**Product:** a removable, vented front bezel for a 2U rack server.

**Who needs it and why**
- Data-centre technicians, who swap drives from the cold aisle while the server runs.
- Server owners, who want the drives guarded against knocks and casual theft.

**Goals**
- On and off with one hand, without tools; release force at most 15 N.
- When locked, it holds a 150 N pull at the middle, on the lock or as far out on the right, and a 100 N push on the release does not free it.
- No 2.5 inch drive can be taken out through it.
- Cools an 800 W server at 15 K air rise; the bezel may cost 20 Pa at most.
- Family colours: black middle, silver ends, a metallic green badge at the centre.

**Size and mass**
- Under 88.1 mm high and 450 mm wide (2U, 19 inch rack).
- At most 30 mm forward of the chassis face.
- At most 300 g.

**Must fit**
- Server ears: strikes 429.5 to 430 mm apart, 80 mm high, up to 2.5 mm thick, rear faces 11 mm forward of the chassis face. Behind them are openings 6 mm deep:
  - left: two, 47 mm apart, each taking a catch 4 mm high and 6.75 mm front to back
  - right: two, 35 mm apart, each taking 8 mm by 3.5 mm
- A cable lock in a standard security slot: 3 x 7 mm, +0.15/-0; wall 2.5 to 4 mm, at least 0.8 mm of it steel; free room behind 9 x 7.7 x 9.5 mm.

**Safety**
- Plastics rated V-0.

**Business**
- 100,000 a year.
- Middle-priced: cost matters, but so does the look.
- Made by a plastics moulder with a small press shop and spray line. Moulds may have one slide at most. Assembly is by hand.

The designer's answer:

## What the pull and the air ask for

The ears hold the bezel only at its ends, about 435 mm apart.

- **Pull at the middle:** 75 N reaches each end.
- **Pull on the lock, 181 mm left of centre:** the left ear takes 150 × (181 + 217.5) / 435 = 137 N, or 69 N per catch.
- **Bowing:** a pull at the middle bends the bezel and draws its ends inward, out of the ears. This sets the reach of the catches.
- **Air:** 800 W / (1.2 × 1005 × 15) = 0.044 m³/s.

## Choices at the ends, in the body and at the lock

| Question | Taken | Alternative | Why it loses |
|---|---|---|---|
| Holding | Fixed hooks right, sprung latch left | Sprung latch at each end | Two releases nearly 400 mm apart are beyond one hand |
| | | Friction studs | To hold 150 N they must also be pulled off with 150 N |
| Body | Black grille, two silver caps | One moulding | Undercuts at both ends need two slides; one is allowed |
| Grille | Moulded plastic | 1 mm steel sheet | 135 g with the same openings, plus 120 g for two 20 mm flanges: only 45 g of the 300 g is left for caps, latch, badge and screws |
| Locking | Tongue beside the lock slot | Latch body stops on the lock | The body is 4.5 mm from the slot's centre. A 3 mm shank lets it move 3 mm, which uses up the engagement left under load |

The technician enters the right hooks at an angle and swings the left end home. The hooks are relieved behind so that they can roll in their openings.

## A grille that is nearly half holes

There are 17 windows above and 17 below, eight slots in each raised wedge, four slits, and an opening through the badge. Together they open about 138 cm², or 36% of the front. The windows are at most 26.5 mm wide and about 26 mm tall, the wedge slots at most about 34 mm tall, and the badge's opening is 50 mm wide, so a 70 mm wide drive cannot pass. The slits are longer but under 5 mm wide.

The face is 2 mm thick. Bars are 5 mm wide and hollow behind, with 1.5 mm walls. Stiffness comes from depth: two 1.5 mm ribs behind each band of the X reach back to 2 mm from the chassis. A third rib runs from the badge opening into each side of a wedge. The long ribs rise near the ends to clear the caps' lugs.

## Catches long enough for a bowed bezel

The estimate for 150 N at the middle is a 13 mm bow, which draws the catches 1.6 mm together. Play between the ears takes up to 1 mm, and a 15 N finger on the locked latch about 0.55 mm. A tooth 5.5 mm proud keeps 5.5 - 1.6 - 1 - 0.55 = 2.3 mm. A 3 mm tooth would keep nothing.

Each tooth is 4 x 6.75 mm at its root. With 69 N acting 3 mm out, the stress is 69 × 3 / (4 × 6.75² / 6) = 7 MPa. A hook of 8 x 3.5 mm takes as much from a pull equally far out on the right: 69 × 3 / (8 × 3.5² / 6) = 13 MPa. The teeth's front faces are square, so a pull cannot cam them back; 45 degree ramps behind let them snap in.

## One finger to release

The slider travels 6 mm and takes the teeth 0.5 mm inside the end wall's face. Two keys then meet the ends of slots in the steel cover. The same finger hooks behind a 1.7 mm lip on the grip and swings the bezel out.

The spring has 0.6 mm wire, 5.4 mm mean diameter and 11 active coils. Its rate is 70,000 × 0.6⁴ / (8 × 5.4³ × 11) = 0.65 N/mm. From 26 mm free it is fitted at 19.3 mm (4.4 N) and pressed to 13.3 mm (8.3 N).

## A lock that blocks the latch

The slot's wall is a sandwich: 1.5 mm of plastic skin, a 1.3 mm tunnel and 1 mm of steel, 3.8 mm in all. The slider's 5 x 1 mm tongue runs in the tunnel and ends 0.25 mm from the slot. Whatever fills the slot stops it.

A 3 mm wide lock bar turned behind the plate loads two 2.55 mm rims across the 6 mm tunnel: 75 × (6/4 - 3/8) / (2.55 × 1² / 6) = 199 MPa. That is just under the yield of annealed 304, about 215 MPa. At the permitted 0.8 mm it would be 310 MPa.

## Pieces and how they are made

| Piece | Material | Process | What it asks of the shape |
|---|---|---|---|
| Grille | PC-ABS V-0, black | Injection mould, two halves; fine spark texture on the face, none in the vents | Vents sunk from the front, bars cored from behind, draft on vents, rails and ribs |
| Caps, left and right | PC-ABS V-0 | Injection mould with one slide; sprayed silver | The slide forms the middle of the end recess and the tooth holes or hooks |
| Badge | PC-ABS V-0 | Injection mould; sprayed metallic green | Even section, bevelled edge |
| Latch slider | PBT V-0, black | Injection mould with one slide | The slide forms the spring's pocket and the room behind the tongue |
| Slot plate | Stainless 304, 1 mm | Pierced, blanked, tumbled, passivated | Rims wider than the sheet is thick |
| Latch cover | Galvanised steel, 1 mm | Pierced, blanked, tumbled | Round corners |
| Return spring | Stainless wire | Coiled, closed ends | Clear of solid when pressed |
| Eight screws 2.9 x 13 | Plated steel | Bought, thread-forming | Driven from behind, out of reach once the bezel is fitted |

PBT suits the slider because it rubs on bare plastic and steel without grease, and comes in grades rated V-0 at the tongue's 1 mm. Acetal slides as well and is about as stiff, but misses V-0. So does plain ABS, which is why the badge shares the grille's PC-ABS. The right cap's lugs are 1 mm thicker than the left's, to match lug plus cover, so one screw length serves both ends.

A pull near either end loads the screws most. The left cap's outer pair takes (137 × (217.5 - 167) - 150 × (181 - 167)) / 19 = 254 N, or 127 N each. Over 7.1 mm of thread that is 127 / (π × 2.9 × 7.1) = 2 MPa of shear in the plastic.

## Assembly from behind

1. Lower the slider into the left cap and push its teeth out through the end wall.
2. Lay the slot plate over the tongue and heat-stake its two pegs. The slider is now captive.
3. Fit the spring between its spigot and the cap's cradle.
4. Lay the grille face down and set in both caps. Ribs on each cap straddle the grille's end wall with 0.1 mm clearance.
5. Drive the right screws. Lay on the latch cover and drive the left screws.
6. Turn it over and glue in the badge.
7. Try it on master ears and with a test lock.

## Check against the brief

| Target | Verdict |
|---|---|
| Under 88.1 high, under 450 wide, 30 deep | Met: 87, 440 and 25 mm |
| 300 g | To be tested; estimate 230 g |
| One hand, no tools | No tools: met. One hand: to be tested on master ears, on and off; one finger releases and pulls |
| Release 15 N | To be tested: spring 8.3 N at full travel, plus the friction of dry PBT |
| 150 N pull, locked | To be tested; estimate 2.3 mm of tooth left at the middle pull |
| 100 N on the locked release | To be tested; estimate 1 to 1.2 mm withdrawn if pressed squarely |
| No drive taken out | Met: slits under 5 mm wide, no other opening over about 50 mm long, drive 70 mm wide |
| 20 Pa | To be tested: 0.044 / 0.0138 = 3.2 m/s, about 12 Pa at two velocity heads |
| Ears | Sizes met: 429 mm between end walls, teeth 47 and hooks 35 mm apart, 5.5 mm long for 6 mm openings; fit to be tested on master ears |
| Security slot | Wall and room met: 3.8 mm with 1 mm steel, room 9 x 11 x 10.9 mm. Slot drawn 3.1 x 7.1 mm, which leaves moulding and paint +0.05/-0.1 mm: gauge painted caps and correct the mould if they miss |
| Colours | Met: black grille, silver caps, metallic green badge |
| V-0 plastics | Met: PC-ABS for grille, caps and badge, PBT for the slider |
| One slide per mould | Met: one each for caps and slider, none for grille and badge |
| Middle price | Not costed |
| 100,000 a year, assembled by hand | Not shown: moulding cycles and assembly time have to be worked out |

Weak spots still open:

- A 100 N push on one end of the grip may draw that tooth 2.5 mm. With a 150 N pull as well, it keeps only about 0.4 mm; the other tooth stays out. The slider's grip and legs must be made stiffer.
- The tongue's root is highly stressed under that push; its strength in PBT is to be tested, and the stress worked out before the mould is cut.
- The slot plate works close to yield. It needs 304 cold-rolled to a higher yield than annealed sheet.
- The grille's ribs are thick for a 2 mm face and may show as sink marks. The face's texture makes them less visible but doesn't remove them. If the first mouldings show them, the ribs must be thinned and the bow worked out again.

design.py (build123d, millimetres) builds the pieces and their assembly, and ends with product, the parts list, where each made piece names the folder of its shop programs. Its other words: bodies: what moves as one, the first standing still; joins: how the copies of a body hold; joints: a tree, each at 0 in the pose drawn; stops: copies that meet at the end of a range; springs: their two ends; order: each copy with the way it comes from, and how far; show: about six seconds of the product at work; stands: false if it is held, hung or bolted down; mounted: what a wall, door or bench holds; set: formed after fitting; part_of: the larger machine; yearly: how many are made in a year; spec: the ratings, loads, sizes and flows of such a product; tools: tool points with their payload.

FILE: design.py
"""Front bezel for a 2U rack server: grille, two end caps, badge, and a sprung latch that a slot lock blocks."""
from functools import cache
from math import radians, tan

from build123d import *

# The pieces are drawn face up: X across from the centre, Y upward, Z forward from the edge that seats on the chassis.

WIDTH, HEIGHT = 440, 87  # 2U, between the ears of a 19 inch server
DEPTH = 25
WALL, SKIRT, RIB = 2, 1.5, 1.2  # face, rails and seams; walls round openings; small ribs
DRAFT, VENT_DRAFT, RIB_DRAFT, SCOOP_DRAFT = 2, 1.5, 0.5, 3
PLAY, FIT, CORE_R = 0.25, 0.1, 1

# The face: a crown, two raised wedges, and the X of slits and grooves beside them
CROWN_Z, SHOULDER_Z, EDGE_R = 21.5, 17.5, 2.5  # depths, here and below
WEDGE_TIP_X, WEDGE_ROOT_Y, WEDGE_ANGLE = 31, 3.1, 6.7
FIELD_ROOT_Y, FIELD_ANGLE = 5.6, 7.4
SLIT_END_X, GROOVE_W, GROOVE_Z = 118.5, 1.4, 18
FLANK_LEDGE, FLANK_Z, FLANK_ANGLE = 0.7, 24, 40
RUN_OUT = 3  # how far a feature runs on into the opening that ends it

# Grille
BAR, BAND, VENT_R = 5, 5.5, 0.8
BAR_X = (7, 22.5, 39, 56.5, 76, 97.5, 121, 147, 178.5)
WINDOW_FOOT_Y = 14.8
SLOT_START_X, SLOT_WIDTHS = 36, (25, 5.5, 20.5, 5.5, 15.5, 5.5, 10.5, 5.5)
SLOT_BAR, SLOT_ROOT_Y, SLOT_ANGLE = 4.9, -0.9, 6.3
LATTICE_Z = 14  # back of the bars, front of the rails
SPAR, SPAR_Z, SPAR_RISE_X = 1.5, 2, 150  # two ribs behind each band of the X carry a pull to the ends
SPAR_DROPS = (0.8, 4.9)  # from the windows' feet
KEEL_X, TIP_FILLET = 50, 1  # a third rib runs from the badge's opening into each side of a wedge, and rises from here
END_RIB = 2.4  # the wall along the seam, at its root

# Badge
BADGE, BADGE_OPENING, BADGE_T, BADGE_BEVEL = (60, 16), (50, 7), 2.5, 0.6
PAD_Z = 22  # the flat that it is glued to
PEG_D, PEG_L, BADGE_PEG_X, BADGE_HOLE_D = 2, 3, 28, 2.4

# Caps: a bridge on two arms, a finger scoop between them, a small port beside each arm
BRIDGE_X, SEAM_X, CREASE_X, END_Z, CORNER_R = 170.5, 189.5, 208, 15.5, 2
ARM, SCOOP_X, SCOOP_R, BLEND_R = 7.3, 189, 1, 0.4
RAMP_X, RAMP_FOOT_X, RAMP_FOOT_Z = 214, 206.5, 11
PORT_X, PORT_Y, PORT_RAMP_Z = 197, 36.5, 20
WEB_Z = 8.5  # back of the arms and skirts
END_WALL_X, LIP_Y, LIP_Z, LEAD_IN = 214.5, 40.5, 14, 1.5  # recess for the strike of the rack ear
POCKET_Y, POCKET_Z = (22.5, 38.5), 16.2  # cores out the lip where the arms and the ports' ramps end
TOOTH_L, CATCH_Z = 5.5, 11  # teeth and hooks, to the server maker's own sizes: they stay in when a pull bows the bezel
HOOK_Y, HOOK_W, HOOK_T, HOOK_LEAD, HOOK_TIP = 17.5, 8, 3.5, 1.2, (1.5, 0.5)  # the tip: its land, and the chamfer in front

# Screws, from the cap's lugs into the grille's bosses
LUG_REACH, LUG_W, LUG_Z = 3.5, 6.4, 4
SCREWS = [(x - LUG_REACH, side * y) for side in (1, -1) for x, y in ((BRIDGE_X, 19), (SEAM_X, 33))]
SCREW_D, SCREW_L, HEAD_D, HEAD_H = 2.9, 13, 5.5, 2.4
CLEAR_D, PILOT_D, PILOT_LEAD, BOSS_D = 3.4, 2.35, 0.4, 5.8
PILOT_DEPTHS = (14.5, 9) * 2  # each boss is cored up to the face
FLANGE_X, GUSSET_X, TENON_Z = SCREWS[0][0] - LUG_W / 2, 176, 12  # the cap laps behind the grille's end wall and straddles it

# Standard security slot, 3 x 7 +0.15/-0 in a wall of 2.5 to 4, backed with steel
LOCK_X, LOCK_SLOT, LOCK_R = 181, (3.1, 7.1), 0.5
LOCK_WALL, ROOF_Z = 3.8, 23.5  # skin, the tunnel of the latch's tongue, and steel
SHEET, PLATE, PLATE_R, PLATE_SLOT = 1, (8.5, 21), 1.5, (3.4, 7.4)  # its slot clears the cap's wherever it is staked
PLATE_Z = DEPTH - LOCK_WALL
STAKE_Y, STAKE_HOLE_D, STAKE_HEAD_D, STAKE_HEAD_H = 7.5, 2.2, 3.6, 1

# Latch; the X of slider and cover counts from the lock slot
STROKE = 6
GRIP_LIP_X, GRIP_Y, GRIP_Z = -15, 17, DEPTH - WALL - PLAY
BODY_X, BODY_Z, NOSE_Y = -PLATE[0] / 2 - PLAY, 17.5, 5.2  # the grip's body, and the nose on it that braces the tongue
SPRING_X = BODY_X - STROKE  # the inside of the wall that the finger presses
GRIP_X = SPRING_X - WALL  # its outside, behind the lip
TONGUE_W, TONGUE_T, TONGUE_LEAD = 5, 1, 0.2  # it runs inside the slot's wall and ends beside the slot, so any lock stops it
TONGUE_X, TONGUE_Z = -LOCK_SLOT[0] / 2 - PLAY, (PLATE_Z + SHEET + ROOF_Z - TONGUE_T) / 2
LEG_Y, LEG_W, TOOTH_W = 20.5, 6, 4
LEG_BACK_Z, LEG_FRONT_Z = LUG_Z + PLAY, WEB_Z - PLAY
TOOTH_X, TOOTH_Y = LOCK_X - END_WALL_X - TOOTH_L, LEG_Y + LEG_W / 2
BRACE_X, BRACE_Z = (-9.5, -6.5), 14  # ribs from the grip along the legs, inside the cap's arms
KEY, KEY_X, KEY_Y, KEY_H, KEY_LEAD = (3, 2), -7, 16, 1.8, 0.4
SPRING_D, SPRING_WIRE, SPRING_COILS, SPRING_FREE = 6, 0.6, 11, 26
SEAT_X, CRADLE_L, SPIGOT_W, SPIGOT_L = 172.2, 2.4, 4.2, 5
SPRING_Z, SPRING_FITTED = LEG_BACK_Z + SPRING_D / 2, LOCK_X - SEAT_X - SPRING_X
NEST_W, NEST_Z = SPRING_D + 2 * PLAY, SPRING_Z + SPRING_D / 2 + PLAY
COVER_X, COVER_RIM, COVER_R = -11.5, 3.3, 3

STANDING, HANGING = (Align.CENTER, Align.CENTER, Align.MIN), (Align.CENTER, Align.CENTER, Align.MAX)


def wedge_y(x):
    return WEDGE_ROOT_Y + x * tan(radians(WEDGE_ANGLE))


def field_y(x):
    return FIELD_ROOT_Y + x * tan(radians(FIELD_ANGLE))


def foot_y(x):
    """Where the windows end toward the middle."""
    return max(field_y(x) + BAND, WINDOW_FOOT_Y)


def lean(height, angle=DRAFT):
    return height * tan(radians(angle))


def rectangle(x0, x1, y0, y1):
    return [(x0, y0), (x1, y0), (x1, y1), (x0, y1)]


def flipped(corners):
    return [(x, -y) for x, y in reversed(corners)]


def mirrored(corners):
    """A whole outline from its upper half."""
    return corners + flipped(corners)


def trapezium(x0, x1, margin=0):
    """The wedge's outline from x0 to x1, widened by margin."""
    return mirrored([(x, wedge_y(x) + margin) for x in (x0, x1)])


def seam(far_x):
    """All that lies between the seam of cap and grille and far_x."""
    return mirrored([(BRIDGE_X, wedge_y(BRIDGE_X)), (SEAM_X, wedge_y(SEAM_X)), (SEAM_X, HEIGHT), (far_x, HEIGHT)])


def prism(corners, back, front, angle, at=DEPTH, radius=0, grow=0):
    """A drafted extrusion that has its outline at height `at`; a positive angle narrows it toward the front."""
    with BuildPart() as body:
        with BuildSketch(Plane.XY.offset(back)) as outline:
            Polygon(*corners, align=None)
            if radius:
                fillet(outline.vertices(), radius)
            if grow:
                offset(amount=grow, kind=Kind.INTERSECTION)
        extrude(amount=front - back)
        draft(body.faces().sort_by(Axis.Z)[1:-1], Plane.XY.offset(at), angle)
    return body.part


def profile(corners, shrink=0):
    """An outline in X and Z, drawn through the whole height."""
    with BuildPart() as body:
        with BuildSketch(Plane.XZ):
            Polygon(*corners, align=None)
            if shrink:
                offset(amount=-shrink, kind=Kind.INTERSECTION)
        extrude(amount=HEIGHT, both=True)
    return body.part


@cache
def face_form(inside):
    """The right half of the face as a solid block; inside: the room that the walls leave in it."""
    wall, skirt = inside * WALL, inside * SKIRT
    rail, shoulder = HEIGHT / 2 - wall, (HEIGHT / 2 - wall - lean(SHOULDER_Z - wall), SHOULDER_Z - wall)
    start, end = SLIT_END_X - RUN_OUT, PORT_X + RUN_OUT  # flanks and grooves run from the slits to the ports
    wedge, flanks = trapezium(WEDGE_TIP_X + wall - skirt, WIDTH / 2 - RUN_OUT), trapezium(start, end, FLANK_LEDGE)
    groove = [(start, field_y(start)), (end, field_y(end)), (end, field_y(end) - GROOVE_W), (start, field_y(start) - GROOVE_W)]
    with BuildPart() as form:
        with BuildSketch(Plane.YZ) as section:
            with BuildLine():
                Polyline((0, 0), (rail, 0), shoulder)
                ThreePointArc(shoulder, (0, CROWN_Z - wall), (-shoulder[0], shoulder[1]))
                Polyline((-shoulder[0], shoulder[1]), (-rail, 0), (0, 0))
            make_face()
            fillet(section.vertices().group_by(Axis.Y)[-1], EDGE_R - wall)
        extrude(amount=WIDTH / 2)
        add(prism(wedge, WEB_Z, DEPTH - wall, DRAFT, grow=-skirt))
        add(prism(flanks, GROOVE_Z - wall, FLANK_Z - wall, FLANK_ANGLE, FLANK_Z - wall, grow=-skirt))
        for corners in (groove, flipped(groove)):
            add(prism(corners, GROOVE_Z - wall, DEPTH, -DRAFT, grow=skirt), mode=Mode.SUBTRACT)
    return form.part


def vents(grow):
    """The windows, wedge slots and badge opening of the right half, as they are sunk from the front."""
    outlines = [rectangle(-BADGE_OPENING[0] / 2, BADGE_OPENING[0] / 2, -BADGE_OPENING[1] / 2, BADGE_OPENING[1] / 2)]
    for left, right in zip((-BAR_X[0], *BAR_X), BAR_X):
        x0, x1 = left + BAR / 2, right - BAR / 2
        window = [*((x, foot_y(x)) for x in (x0, x1)), (x1, HEIGHT), (x0, HEIGHT)]
        outlines += [window, flipped(window)]
    for i, width in enumerate(SLOT_WIDTHS):
        x0 = SLOT_START_X + sum(SLOT_WIDTHS[:i]) + i * SLOT_BAR
        outlines.append(mirrored([(x, SLOT_ROOT_Y + x * tan(radians(SLOT_ANGLE))) for x in (x0, x0 + width)]))
    return [prism(corners, LATTICE_Z, DEPTH, -VENT_DRAFT, CROWN_Z, VENT_R, grow) for corners in outlines]


@cache
def grille_form(inside):
    """The right half of the grille as a block with its openings sunk in; inside: the room behind."""
    skirt = inside * SKIRT
    slit = [(WEDGE_TIP_X, wedge_y(WEDGE_TIP_X)), (SLIT_END_X, wedge_y(SLIT_END_X)), (SLIT_END_X, field_y(SLIT_END_X)), (WEDGE_TIP_X, field_y(WEDGE_TIP_X))]
    with BuildPart() as form:
        add(face_form(inside))
        if not inside:
            add(prism(rectangle(0, BADGE[0] / 2 - PLAY, PLAY - BADGE[1] / 2, BADGE[1] / 2 - PLAY), LATTICE_Z, PAD_Z, 0))  # badge pad
            add(prism(trapezium(WEDGE_TIP_X, SLOT_START_X), CROWN_Z - TIP_FILLET / 2, CROWN_Z + TIP_FILLET, 45, CROWN_Z + TIP_FILLET, VENT_R))  # root of the wedge's tip
        add([prism(corners, LATTICE_Z, DEPTH, -DRAFT, radius=VENT_R, grow=skirt) for corners in (slit, flipped(slit))], mode=Mode.SUBTRACT)
        add(vents(skirt), mode=Mode.SUBTRACT)
    return form.part


def rib(line):
    """A spar along a line of points, and its twin below the middle."""
    corners = [(x, y + side * SPAR / 2) for side in (-1, 1) for x, y in line[::-side]]
    return [prism(c, SPAR_Z, CROWN_Z, -RIB_DRAFT, LATTICE_Z) for c in (corners, flipped(corners))]


def spars():
    """The ribs behind the right half; the long ones rise toward the end to clear the cap's lugs."""
    xs = (-RUN_OUT, BAR_X[1] + BAR / 2, BAR_X[2] - BAR / 2, SEAM_X)
    lug_x = SEAM_X - LUG_REACH - LUG_W
    keel = [(x, (BADGE_OPENING[1] + SPAR) / 2) for x in (-RUN_OUT, BADGE_OPENING[0] / 2 - VENT_R)] + [(x, wedge_y(x) - SPAR / 2) for x in (WEDGE_TIP_X, SLIT_END_X)]
    with BuildPart() as ribs:
        add(rib(keel))
        add(profile([(KEEL_X, SPAR_Z), (SLIT_END_X, LATTICE_Z), (SLIT_END_X, SPAR_Z)]), mode=Mode.SUBTRACT)
        for drop in SPAR_DROPS:
            add(rib([(x, foot_y(x) - drop) for x in xs]))
        add(profile([(SPAR_RISE_X, SPAR_Z), (lug_x, WEB_Z), (WIDTH, WEB_Z), (WIDTH, SPAR_Z)]), mode=Mode.SUBTRACT)
    return ribs.part


def make_grille():
    with BuildPart() as room:
        add(grille_form(True))
        add(spars(), mode=Mode.SUBTRACT)
        add(prism(seam(WIDTH), WEB_Z, DEPTH, -RIB_DRAFT, grow=PLAY + END_RIB), mode=Mode.SUBTRACT)  # end wall
        with BuildSketch(Plane.XY.offset(WEB_Z)):  # screw bosses
            with Locations(SCREWS):
                Circle(BOSS_D / 2)
        extrude(amount=DEPTH - WEB_Z, taper=-RIB_DRAFT, mode=Mode.SUBTRACT)
    with BuildPart() as grille:
        add(grille_form(False))
        add(room.part, mode=Mode.SUBTRACT)
        add(prism(seam(WIDTH), 0, DEPTH, DRAFT, grow=PLAY), mode=Mode.SUBTRACT)  # the cap goes in from behind
        for at, depth in zip(SCREWS, PILOT_DEPTHS):
            with BuildSketch(Plane.XY.offset(WEB_Z)):
                with Locations(at):
                    Circle(PILOT_D / 2)
            extrude(amount=depth, taper=RIB_DRAFT, mode=Mode.SUBTRACT)
            with Locations((*at, WEB_Z)):
                Cone(PILOT_D / 2 + PILOT_LEAD, 0, PILOT_D / 2 + PILOT_LEAD, align=STANDING, mode=Mode.SUBTRACT)
        with Locations((BADGE_PEG_X, 0, PAD_Z)):
            Hole(BADGE_HOLE_D / 2, PEG_L)
        mirror(about=Plane.YZ)
    return grille.part


def scoop(corners, ramp_z, inside, angle, radius=0):
    """An opening in the cap whose outer side is a ramp that falls from ramp_z."""
    ramp = [(RAMP_FOOT_X - lean(RAMP_FOOT_Z + DEPTH), -DEPTH), (RAMP_FOOT_X, RAMP_FOOT_Z), (RAMP_X, ramp_z), (WIDTH, ramp_z), (WIDTH, -DEPTH)]
    with BuildPart() as opening:
        add(prism(corners, WEB_Z, DEPTH, -angle, radius=radius, grow=inside * SKIRT))
        add(profile(ramp, inside * WALL), mode=Mode.SUBTRACT)
    return opening.part


def bevel(shrink):
    """All that lies behind the cap's face and its bevel from the crease to the end."""
    run, fall = WIDTH / 2 - lean(END_Z) - CREASE_X, DEPTH - END_Z
    return profile([(0, -DEPTH), (CREASE_X + 2 * run, -DEPTH), (CREASE_X + 2 * run, DEPTH - 2 * fall), (CREASE_X, DEPTH), (0, DEPTH)], shrink)


@cache
def cap_form(inside):
    """The right cap as a block with its openings sunk in; inside: the room behind, open toward the grille."""
    port = [(PORT_X, wedge_y(PORT_X)), (WIDTH / 2, wedge_y(WIDTH / 2)), (WIDTH / 2, PORT_Y), (PORT_X, PORT_Y)]
    with BuildPart() as form:
        add(face_form(inside))
        add(bevel(inside * WALL), mode=Mode.INTERSECT)
        add(prism(seam(-1), inside * WEB_Z, DEPTH, -DRAFT, grow=inside * WALL), mode=Mode.SUBTRACT)
        add([scoop(corners, PORT_RAMP_Z, inside, DRAFT) for corners in (port, flipped(port))], mode=Mode.SUBTRACT)
        if inside:
            add(scoop(trapezium(SCOOP_X + RUN_OUT, WIDTH / 2, -ARM), END_Z, inside, SCOOP_DRAFT), mode=Mode.SUBTRACT)  # no wall where the grip passes
            add(profile([(BRIDGE_X - 2 * LUG_W, 0), (END_WALL_X - WALL, 0), (END_WALL_X - WALL - lean(DEPTH, RIB_DRAFT), DEPTH), (FLANGE_X, DEPTH)]), mode=Mode.INTERSECT)
        else:
            add(scoop(trapezium(SCOOP_X, WIDTH / 2 + RUN_OUT, -ARM), END_Z, inside, SCOOP_DRAFT, SCOOP_R), mode=Mode.SUBTRACT)
            add(prism(rectangle(0, WIDTH / 2, -HEIGHT / 2, HEIGHT / 2), 0, DEPTH, DRAFT, 0, CORNER_R), mode=Mode.INTERSECT)
            fillet(form.faces().sort_by(Axis.Z)[-1].edges(), BLEND_R)
    return form.part


def under_lip(y, reach):
    """All that lies behind the cap's lip, to y above and below the middle."""
    return Plane.YZ.offset(END_WALL_X - LEAD_IN) * prism(rectangle(-y, y, -WALL, LIP_Z), 0, reach, -DRAFT, LEAD_IN)


def recess():
    """The room for the ear's strike, with a lead-in round its back edge and two pockets in the lip."""
    outline, pocket = rectangle(END_WALL_X, WIDTH, -LIP_Y, LIP_Y), rectangle(END_WALL_X, WIDTH, *POCKET_Y)
    with BuildPart() as room:
        add(prism(outline, 0, END_Z, RIB_DRAFT, CATCH_Z))
        add(prism(outline, 0, LEAD_IN, 45, LEAD_IN))
        add(under_lip(HEIGHT, 2 * TOOTH_L), mode=Mode.INTERSECT)
        add([prism(corners, CATCH_Z, POCKET_Z, RIB_DRAFT, CATCH_Z) & bevel(WALL) for corners in (pocket, flipped(pocket))])
    return room.part


def seam_joint(lug_z):
    """Between a cap's inner lugs: the seam wall runs on to their back, and a flange with a tenon takes the grille's end wall."""
    flare, y = lean(DEPTH - WEB_Z), SCREWS[0][1]
    wall_x, tenon_y = BRIDGE_X - PLAY - END_RIB + lean(DEPTH - WEB_Z, RIB_DRAFT), y - BOSS_D / 2 - FIT
    gusset = rectangle(BRIDGE_X + PLAY, GUSSET_X, y - LUG_W / 2, y - LUG_W / 2 + RIB)
    with BuildPart() as joint:
        add(prism(trapezium(BRIDGE_X, GUSSET_X), lug_z, WEB_Z, -RIB_DRAFT, WEB_Z, grow=flare))
        add(prism(trapezium(BRIDGE_X, SEAM_X), lug_z, WEB_Z, RIB_DRAFT, WEB_Z, grow=flare - WALL), mode=Mode.SUBTRACT)
        add(prism(rectangle(FLANGE_X, BRIDGE_X, LUG_W / 4 - y, y - LUG_W / 4), WEB_Z - WALL, WEB_Z, -RIB_DRAFT, WEB_Z))
        for x0, x1 in ((wall_x - FIT - SKIRT, wall_x - FIT), (BRIDGE_X - flare - PLAY + FIT, BRIDGE_X + PLAY)):
            add(prism(rectangle(x0, x1, -tenon_y, tenon_y), WEB_Z, TENON_Z, DRAFT, WEB_Z))
        add([prism(corners, lug_z, DEPTH - WALL, -RIB_DRAFT, LATTICE_Z) for corners in (gusset, flipped(gusset))])
    return joint.part


def cap_shell(lug_z):
    """What both caps share; their lugs reach back to lug_z."""
    skirt_x = SEAM_X - lean(DEPTH - WEB_Z)
    foot = rectangle(skirt_x, skirt_x + WALL, LEG_Y + LEG_W + PLAY, HEIGHT / 2 - WALL / 2)  # guides the slider, and ties a corner lug to the wall
    braces = [rectangle(SEAM_X, PORT_X - PLAY, y - RIB / 2, y + RIB / 2)  # and to the port's wall
              for _, lug_y in SCREWS[1::2] for y in (lug_y - (LUG_W - RIB) / 2, lug_y + (LUG_W - RIB) / 2)]
    with BuildPart() as lug:
        with BuildSketch(Plane.XY.offset(lug_z)):
            Circle(LUG_W / 2)
            Rectangle(LUG_REACH, LUG_W, align=(Align.MIN, Align.CENTER))
        extrude(amount=WEB_Z - lug_z)
        draft(lug.faces().filter_by(Plane.XY, reverse=True), Plane.XY.offset(WEB_Z), -RIB_DRAFT)
    with BuildPart() as cap:
        add(cap_form(False))
        add([cap_form(True), recess()], mode=Mode.SUBTRACT)
        add(seam_joint(lug_z))
        with Locations(SCREWS):
            add(lug.part)
        add([prism(corners, lug_z, WEB_Z, -RIB_DRAFT, WEB_Z) for corners in (foot, flipped(foot))])
        add([prism(corners, lug_z, SHOULDER_Z, -RIB_DRAFT, WEB_Z) for corners in braces])
        with BuildSketch(Plane.XY.offset(lug_z)):
            with Locations(SCREWS):
                Circle(CLEAR_D / 2)
        extrude(amount=WEB_Z - lug_z, taper=RIB_DRAFT, mode=Mode.SUBTRACT)
    return cap.part


def tooth_holes(reach):
    """The two holes in the left end wall, drawn on the right."""
    with BuildPart() as holes:
        with Locations([(END_WALL_X - WALL - PLAY, y, LUG_Z) for y in (-TOOTH_Y, TOOTH_Y)]):
            Box(reach, TOOTH_W + 2 * PLAY, CATCH_Z + PLAY - LUG_Z, align=(Align.MIN, Align.CENTER, Align.MIN))
    return holes.part


def make_right_cap():
    (land, lead), tip, back = HOOK_TIP, END_WALL_X + TOOTH_L, CATCH_Z - HOOK_T
    with BuildPart() as hook:
        add(Plane.YZ.offset(END_WALL_X) * prism(rectangle(-HOOK_W / 2, HOOK_W / 2, back, CATCH_Z), -PLAY, TOOTH_L, RIB_DRAFT, 0))
        chamfer(hook.faces().sort_by(Axis.X)[-1].edges().sort_by(SortBy.LENGTH)[:2], HOOK_LEAD)
        chamfer(hook.faces().sort_by(Axis.X)[-1].edges().sort_by(Axis.Z)[-1], lead)
        add(profile([(END_WALL_X + HOOK_LEAD, back), (tip, back), (tip, CATCH_Z - lead - land)]), mode=Mode.SUBTRACT)  # lets it roll in the ear's slot
    with BuildPart() as cap:
        add(cap_shell(LUG_Z - SHEET))  # as thick as lug and cover on the left, so that the same screws don't bottom
        with GridLocations(0, 2 * HOOK_Y, 1, 2):
            add(hook.part)
    return cap.part

def make_left_cap(staked=True):
    """staked=False gives it as moulded, with straight pegs for the slot plate."""
    cheek_y, seat_z = (NEST_W + RIB) / 2, PLATE_Z + SHEET
    with BuildPart() as cap:
        add(cap_shell(LUG_Z))
        add(tooth_holes(2 * WALL), mode=Mode.SUBTRACT)
        # the spring's cradle: a seat, a rib in front of the spring and one on each side
        add(prism(rectangle(BRIDGE_X + PLAY, SEAT_X, -cheek_y, cheek_y), LUG_Z, DEPTH - WALL, -RIB_DRAFT, NEST_Z))
        for y, x, back in ((-cheek_y, GUSSET_X, LUG_Z), (0, SEAT_X + CRADLE_L, NEST_Z), (cheek_y, GUSSET_X, LUG_Z)):
            add(prism(rectangle(BRIDGE_X + PLAY, x, y - RIB / 2, y + RIB / 2), back, DEPTH - WALL, -RIB_DRAFT, NEST_Z))
        # the slot plate lies on two low ribs and a pad, through which the tongue's groove runs
        for y, width in ((-STAKE_Y, RIB), (0, NEST_W + 2 * RIB), (STAKE_Y, RIB)):
            add(prism(rectangle(GUSSET_X, LOCK_X + PLATE[0] / 2, y - width / 2, y + width / 2), seat_z, DEPTH - WALL, 0))
        add(prism(rectangle(GUSSET_X, SCOOP_X + RUN_OUT, -TONGUE_W / 2 - 2 * PLAY, TONGUE_W / 2 + 2 * PLAY), seat_z, ROOF_Z, 0), mode=Mode.SUBTRACT)
        with BuildSketch(Plane.XY.offset(DEPTH)):
            with Locations((LOCK_X, 0)):
                RectangleRounded(*LOCK_SLOT, LOCK_R)
        extrude(amount=-LOCK_WALL, mode=Mode.SUBTRACT)
        with Locations([(LOCK_X, y, DEPTH - WALL) for y in (-STAKE_Y, STAKE_Y)]):
            peg_l = LOCK_WALL - WALL + STAKE_HEAD_H * (1 if staked else (STAKE_HEAD_D / PEG_D) ** 2)
            Cone(PEG_D / 2 - lean(peg_l, RIB_DRAFT), PEG_D / 2, peg_l, align=HANGING)
            if staked:
                with Locations((0, 0, WALL - LOCK_WALL)):
                    Cylinder(STAKE_HEAD_D / 2, STAKE_HEAD_H, align=HANGING)
        mirror(about=Plane.YZ, mode=Mode.REPLACE)
    return cap.part


def make_badge():
    with BuildPart() as badge:
        with BuildSketch():
            RectangleRounded(*BADGE, VENT_R)
            RectangleRounded(*BADGE_OPENING, VENT_R / 2, mode=Mode.SUBTRACT)
        extrude(amount=BADGE_T)
        draft(badge.faces().filter_by(Plane.XY, reverse=True), Plane.XY, DRAFT)
        chamfer(badge.edges().group_by(Axis.Z)[-1], BADGE_BEVEL)
        with GridLocations(2 * BADGE_PEG_X, 0, 2, 1):
            Cylinder(PEG_D / 2, PEG_L, align=HANGING)
    return badge.part


def grip():
    """The grip as a block, stepped to pass behind the slot plate and between its pegs."""
    with BuildPart() as block:
        add(prism(rectangle(GRIP_LIP_X, BODY_X, -GRIP_Y, GRIP_Y), LEG_FRONT_Z, GRIP_Z, SCOOP_DRAFT, LEG_FRONT_Z, SCOOP_R))
        for y0, y1, z in ((-LEG_Y, LEG_Y, PLATE_Z - PLAY), (NOSE_Y, LEG_Y, BODY_Z), (-LEG_Y, -NOSE_Y, BODY_Z)):
            add(prism(rectangle(SPRING_X, 0, y0, y1), z, GRIP_Z, -RIB_DRAFT, BODY_Z), mode=Mode.SUBTRACT)
    return block.part


def nest(front, reach):
    """The spring's pocket, open to the back and toward the centre."""
    return Plane.YZ.offset(SPRING_X) * prism(rectangle(-NEST_W / 2, NEST_W / 2, LEG_BACK_Z, front), 0, reach, -RIB_DRAFT, 0)


def make_slider():
    shoulder, leg_top = LOCK_X - END_WALL_X + WALL + lean(LEG_FRONT_Z, RIB_DRAFT), LEG_Y + LEG_W
    y0, y1 = TOOTH_Y - TOOTH_W / 2, TOOTH_Y + TOOTH_W / 2
    outline = [(BODY_X, leg_top), (shoulder, leg_top), (shoulder, y1), (TOOTH_X, y1), (TOOTH_X, y0), (shoulder, y0), (shoulder, LEG_Y), (GRIP_X, LEG_Y)]
    head = rectangle(TOOTH_X, shoulder, y0, y1)
    brace = [(BRACE_X[1], GRIP_Y - WALL), (BRACE_X[1], y0 + SKIRT / 2), (GRIP_X, y0 + SKIRT), (shoulder - SKIRT, y0 + SKIRT), (shoulder - SKIRT, y0),
             (GRIP_X, y0), (BRACE_X[0], y0 - WALL), (BRACE_X[0], GRIP_Y - WALL)]
    slope = [(GRIP_LIP_X, BRACE_Z), (shoulder + SKIRT, CATCH_Z), (TOOTH_X, CATCH_Z), (TOOTH_X, BRACE_Z)]
    ramp = [(TOOTH_X, LEG_BACK_Z), (TOOTH_X + TOOTH_L, LEG_BACK_Z), (TOOTH_X, LEG_BACK_Z + TOOTH_L)]
    core = [(BODY_X, leg_top), (shoulder, leg_top), (shoulder, LEG_Y), (GRIP_X, LEG_Y), (GRIP_X, GRIP_Y - SKIRT), (BODY_X, GRIP_Y - SKIRT)]
    cell = rectangle(SPRING_X, BODY_X - WALL, NEST_W / 2 + SKIRT, GRIP_Y - WALL)
    with BuildPart() as slider:
        add(grip())
        add(prism(rectangle(TOOTH_X, GRIP_X, -LEG_Y, LEG_Y), LEG_FRONT_Z, GRIP_Z - WALL, RIB_DRAFT, LEG_FRONT_Z), mode=Mode.SUBTRACT)  # the finger hooks behind the lip
        add(prism(mirrored(outline), LEG_BACK_Z, LEG_FRONT_Z, -RIB_DRAFT, LEG_FRONT_Z))
        add([prism(c, LEG_FRONT_Z, CATCH_Z, RIB_DRAFT, LEG_FRONT_Z) for c in (head, flipped(head))])
        add([prism(c, LEG_FRONT_Z, BRACE_Z, RIB_DRAFT, LEG_FRONT_Z) for c in (brace, flipped(brace))])
        add([profile(ramp), profile(slope)], mode=Mode.SUBTRACT)  # the teeth: lead-in behind, square catch in front
        add(prism(rectangle(GRIP_X, TONGUE_X, -TONGUE_W / 2, TONGUE_W / 2), TONGUE_Z, TONGUE_Z + TONGUE_T, 0))
        chamfer(slider.edges().group_by(Axis.X)[-1].filter_by(Axis.Y), TONGUE_LEAD)
        add([prism(c, LEG_BACK_Z, LEG_FRONT_Z - WALL, DRAFT, LEG_BACK_Z, grow=-SKIRT) for c in (core, flipped(core))], mode=Mode.SUBTRACT)
        add([prism(c, LEG_BACK_Z, BODY_Z - WALL, DRAFT, LEG_BACK_Z, CORE_R) for c in (cell, flipped(cell))], mode=Mode.SUBTRACT)
        add(nest(PLATE_Z - PLAY - WALL, -SPRING_X), mode=Mode.SUBTRACT)
        with BuildSketch(Plane.YZ.offset(SPRING_X)):  # spigot for the spring
            with Locations((0, SPRING_Z)):
                Rectangle(SKIRT, SPIGOT_W)
        extrude(amount=SPIGOT_L, taper=DRAFT)
        with Locations([(KEY_X, y, LEG_BACK_Z) for y in (-KEY_Y, KEY_Y)]):  # keys for the cover's slots
            Box(*KEY, KEY_H, align=HANGING)
        chamfer(slider.edges().group_by(Axis.Z)[0], KEY_LEAD)
    return slider.part


def cover_outline():
    (nose, y), (corner, top) = [(x + COVER_RIM, y + COVER_RIM) for x, y in cover_holes()[:2]]
    waist = LOCK_X - BRIDGE_X
    return mirrored([(COVER_X, top), (corner, top), (nose, y), (nose, y - 2 * COVER_RIM), (waist, y - 4 * COVER_RIM)])


def cover_holes():
    return [(LOCK_X - x, y) for x, y in SCREWS]


def cover_slots():
    """The keys run in these and stop at their inner ends."""
    slot = rectangle(KEY_X - KEY[0] / 2 - 2 * PLAY, KEY_X + KEY[0] / 2 + STROKE, KEY_Y - KEY[1] / 2 - 2 * PLAY, KEY_Y + KEY[1] / 2 + 2 * PLAY)
    return [slot, flipped(slot)]


def make_latch_cover():
    with BuildPart() as cover:
        with BuildSketch():
            fillet(Polygon(*cover_outline(), align=None).vertices(), COVER_R)
            with Locations(cover_holes()):
                Circle(CLEAR_D / 2, mode=Mode.SUBTRACT)
        extrude(amount=SHEET)
        with BuildSketch() as slots:
            for corners in cover_slots():
                Polygon(*corners, align=None)
            fillet(slots.vertices(), SHEET / 2)
        extrude(amount=SHEET, mode=Mode.SUBTRACT)
    return cover.part


def make_slot_plate():
    with BuildPart() as plate:
        with BuildSketch():
            RectangleRounded(*PLATE, PLATE_R)
            RectangleRounded(*PLATE_SLOT, LOCK_R, mode=Mode.SUBTRACT)
            with GridLocations(0, 2 * STAKE_Y, 1, 2):
                Circle(STAKE_HOLE_D / 2, mode=Mode.SUBTRACT)
        extrude(amount=SHEET)
    return plate.part


def make_spring():
    with BuildPart() as spring:
        with BuildSketch():
            Circle(SPRING_D / 2)
            Circle(SPRING_D / 2 - SPRING_WIRE, mode=Mode.SUBTRACT)
        extrude(amount=SPRING_FITTED)
    return spring.part


def make_screw():
    with BuildPart() as screw:
        Cylinder(HEAD_D / 2, HEAD_H, align=STANDING)
        fillet(screw.edges().sort_by(Axis.Z)[-1], HEAD_H / 2)
        Cylinder(SCREW_D / 2, SCREW_L, align=HANGING)
        chamfer(screw.edges().sort_by(Axis.Z)[0], SCREW_D / 3)
    return screw.part


def place(x=0, y=0, z=0):
    """From the face-up frame to the bezel as it stands."""
    return Pos(0, 0, HEIGHT / 2) * Rot(90, 0, 0) * Pos(x, y, z)


def point(x, y, z):
    return list(place(x, y, z).position)


if __name__ == "__main__":
    screw = make_screw()
    assembly = Compound(children=[
        place() * make_grille(),  # Grille-1
        place() * make_left_cap(),  # Left cap-1
        place() * make_right_cap(),  # Right cap-1
        place(z=PAD_Z) * make_badge(),  # Badge-1
        place(-LOCK_X, 0, PLATE_Z) * make_slot_plate(),  # Slot plate-1
        place(-LOCK_X) * make_slider(),  # Latch slider-1
        place(SPRING_X - LOCK_X, 0, SPRING_Z) * Rot(0, 90, 0) * make_spring(),  # Return spring-1
        place(-LOCK_X, 0, LUG_Z - SHEET) * make_latch_cover(),  # Latch cover-1
        *[place(side * x, y, LUG_Z - SHEET) * Rot(180, 0, 0) * screw for side in (1, -1) for x, y in SCREWS],  # Screw
    ])

BEHIND, FRONT = [0, 1, 0], [0, -1, 0]
PULL, FINGER = 150, 100  # N: the short pull that the locked bezel holds, and a finger's full force on the grip
product = {
    "name": "2U server front bezel",
    "yearly": 100000,
    "part_of": "2U rack server",
    "stands": False,
    "mounted": ["Latch slider-1", "Right cap-1"],  # the ears hold the slider's teeth and the right cap's hooks
    "pieces": {
        "Grille": {"folder": "grille", "material": "PC-ABS V0", "finish": "#333333 plastic"},
        "Left cap": {"folder": "left_cap", "material": "PC-ABS V0", "finish": "#d2d3d5 paint", "set": True},
        "Right cap": {"folder": "right_cap", "material": "PC-ABS V0", "finish": "#d2d3d5 paint"},
        "Badge": {"folder": "badge", "material": "PC-ABS V0", "finish": "#05b386 paint"},
        "Slot plate": {"folder": "slot_plate", "material": "stainless steel 304", "finish": "stainless steel"},
        "Latch slider": {"folder": "latch_slider", "material": "PBT V0", "finish": "#2b2b2b plastic"},
        "Return spring": {"folder": "return_spring", "material": "stainless steel 304", "finish": "stainless steel"},
        "Latch cover": {"folder": "latch_cover", "material": "galvanised steel DX51D", "finish": "zinc steel"},
        "Screw": {"bought": f"TAPPING {SCREW_D}x{SCREW_L}"},
    },
    "bodies": {"frame": ["Grille-1"], "slider": ["Latch slider-1"]},
    "joins": [["Left cap-1", "Slot plate-1", "stake"], ["Badge-1", "Grille-1", "glue"]],
    "joints": [{"name": "latch", "type": "slide", "on": "frame", "moves": "slider", "at": point(-LOCK_X, 0, SPRING_Z), "axis": [1, 0, 0], "range": [0, STROKE]}],
    "stops": [{"joint": "latch", "at": 0, "between": ["Latch slider-1", "Left cap-1"]},
              {"joint": "latch", "at": STROKE, "between": ["Latch slider-1", "Latch cover-1"]}],
    "springs": [{"copy": "Return spring-1", "from": ["slider", point(SPRING_X - LOCK_X, 0, SPRING_Z)], "to": ["frame", point(-SEAT_X, 0, SPRING_Z)]}],
    "order": [
        {"put": ["Grille-1"]},
        {"group": "left end", "steps": [
            {"put": ["Left cap-1"]},
            {"put": ["Latch slider-1"], "path": [[TOOTH_L, 0, 0], [0, WALL, 0], [WALL + PLAY, 0, 0], [0, 30, 0]]},
            {"put": ["Slot plate-1"], "from": BEHIND, "travel": 30},
            {"put": ["Return spring-1"], "from": BEHIND, "travel": 20}]},
        {"put": ["@left end"], "from": BEHIND, "travel": 30},
        {"put": ["Right cap-1"], "from": BEHIND, "travel": 30},
        {"put": ["Screw-1", "Screw-2", "Screw-3", "Screw-4"], "from": BEHIND, "travel": 25},
        {"put": ["Latch cover-1"], "from": BEHIND, "travel": 15},
        {"put": ["Screw-5", "Screw-6", "Screw-7", "Screw-8"], "from": BEHIND, "travel": 25},
        {"put": ["Badge-1"], "from": FRONT, "travel": 15},
    ],
    "show": [{"move": {"latch": STROKE}, "seconds": 2}, {"move": {"latch": 0}, "seconds": 1},
             {"move": {"latch": STROKE}, "seconds": 2}, {"move": {"latch": 0}, "seconds": 1}],
    "spec": {
        "size": [WIDTH, DEPTH, HEIGHT],
        "grams": 230,
        "mates": [["Left cap-1", "security slot 3 x 7"]],  # hooks and teeth are the server maker's own
        "swap": {"pull": FRONT, "grip": "Latch slider-1", "release": "latch", "tools": False},  # the grip's lip swings the left end out, then the right unhooks
        "air": {"in": FRONT, "watts": 800, "rise": 15},  # the server's heat; the bezel draws none
        "loads": [{"on": "Left cap-1", "newtons": PULL, "way": FRONT, "at": point(-LOCK_X, 0, DEPTH)},
                  {"on": "Right cap-1", "newtons": PULL, "way": FRONT, "at": point(LOCK_X, 0, DEPTH)},
                  {"on": "Grille-1", "newtons": PULL, "way": FRONT, "at": point(0, WINDOW_FOOT_Y - BAND / 2, CROWN_Z)},
                  {"joint": "latch", "newtons": FINGER}],
    },
}
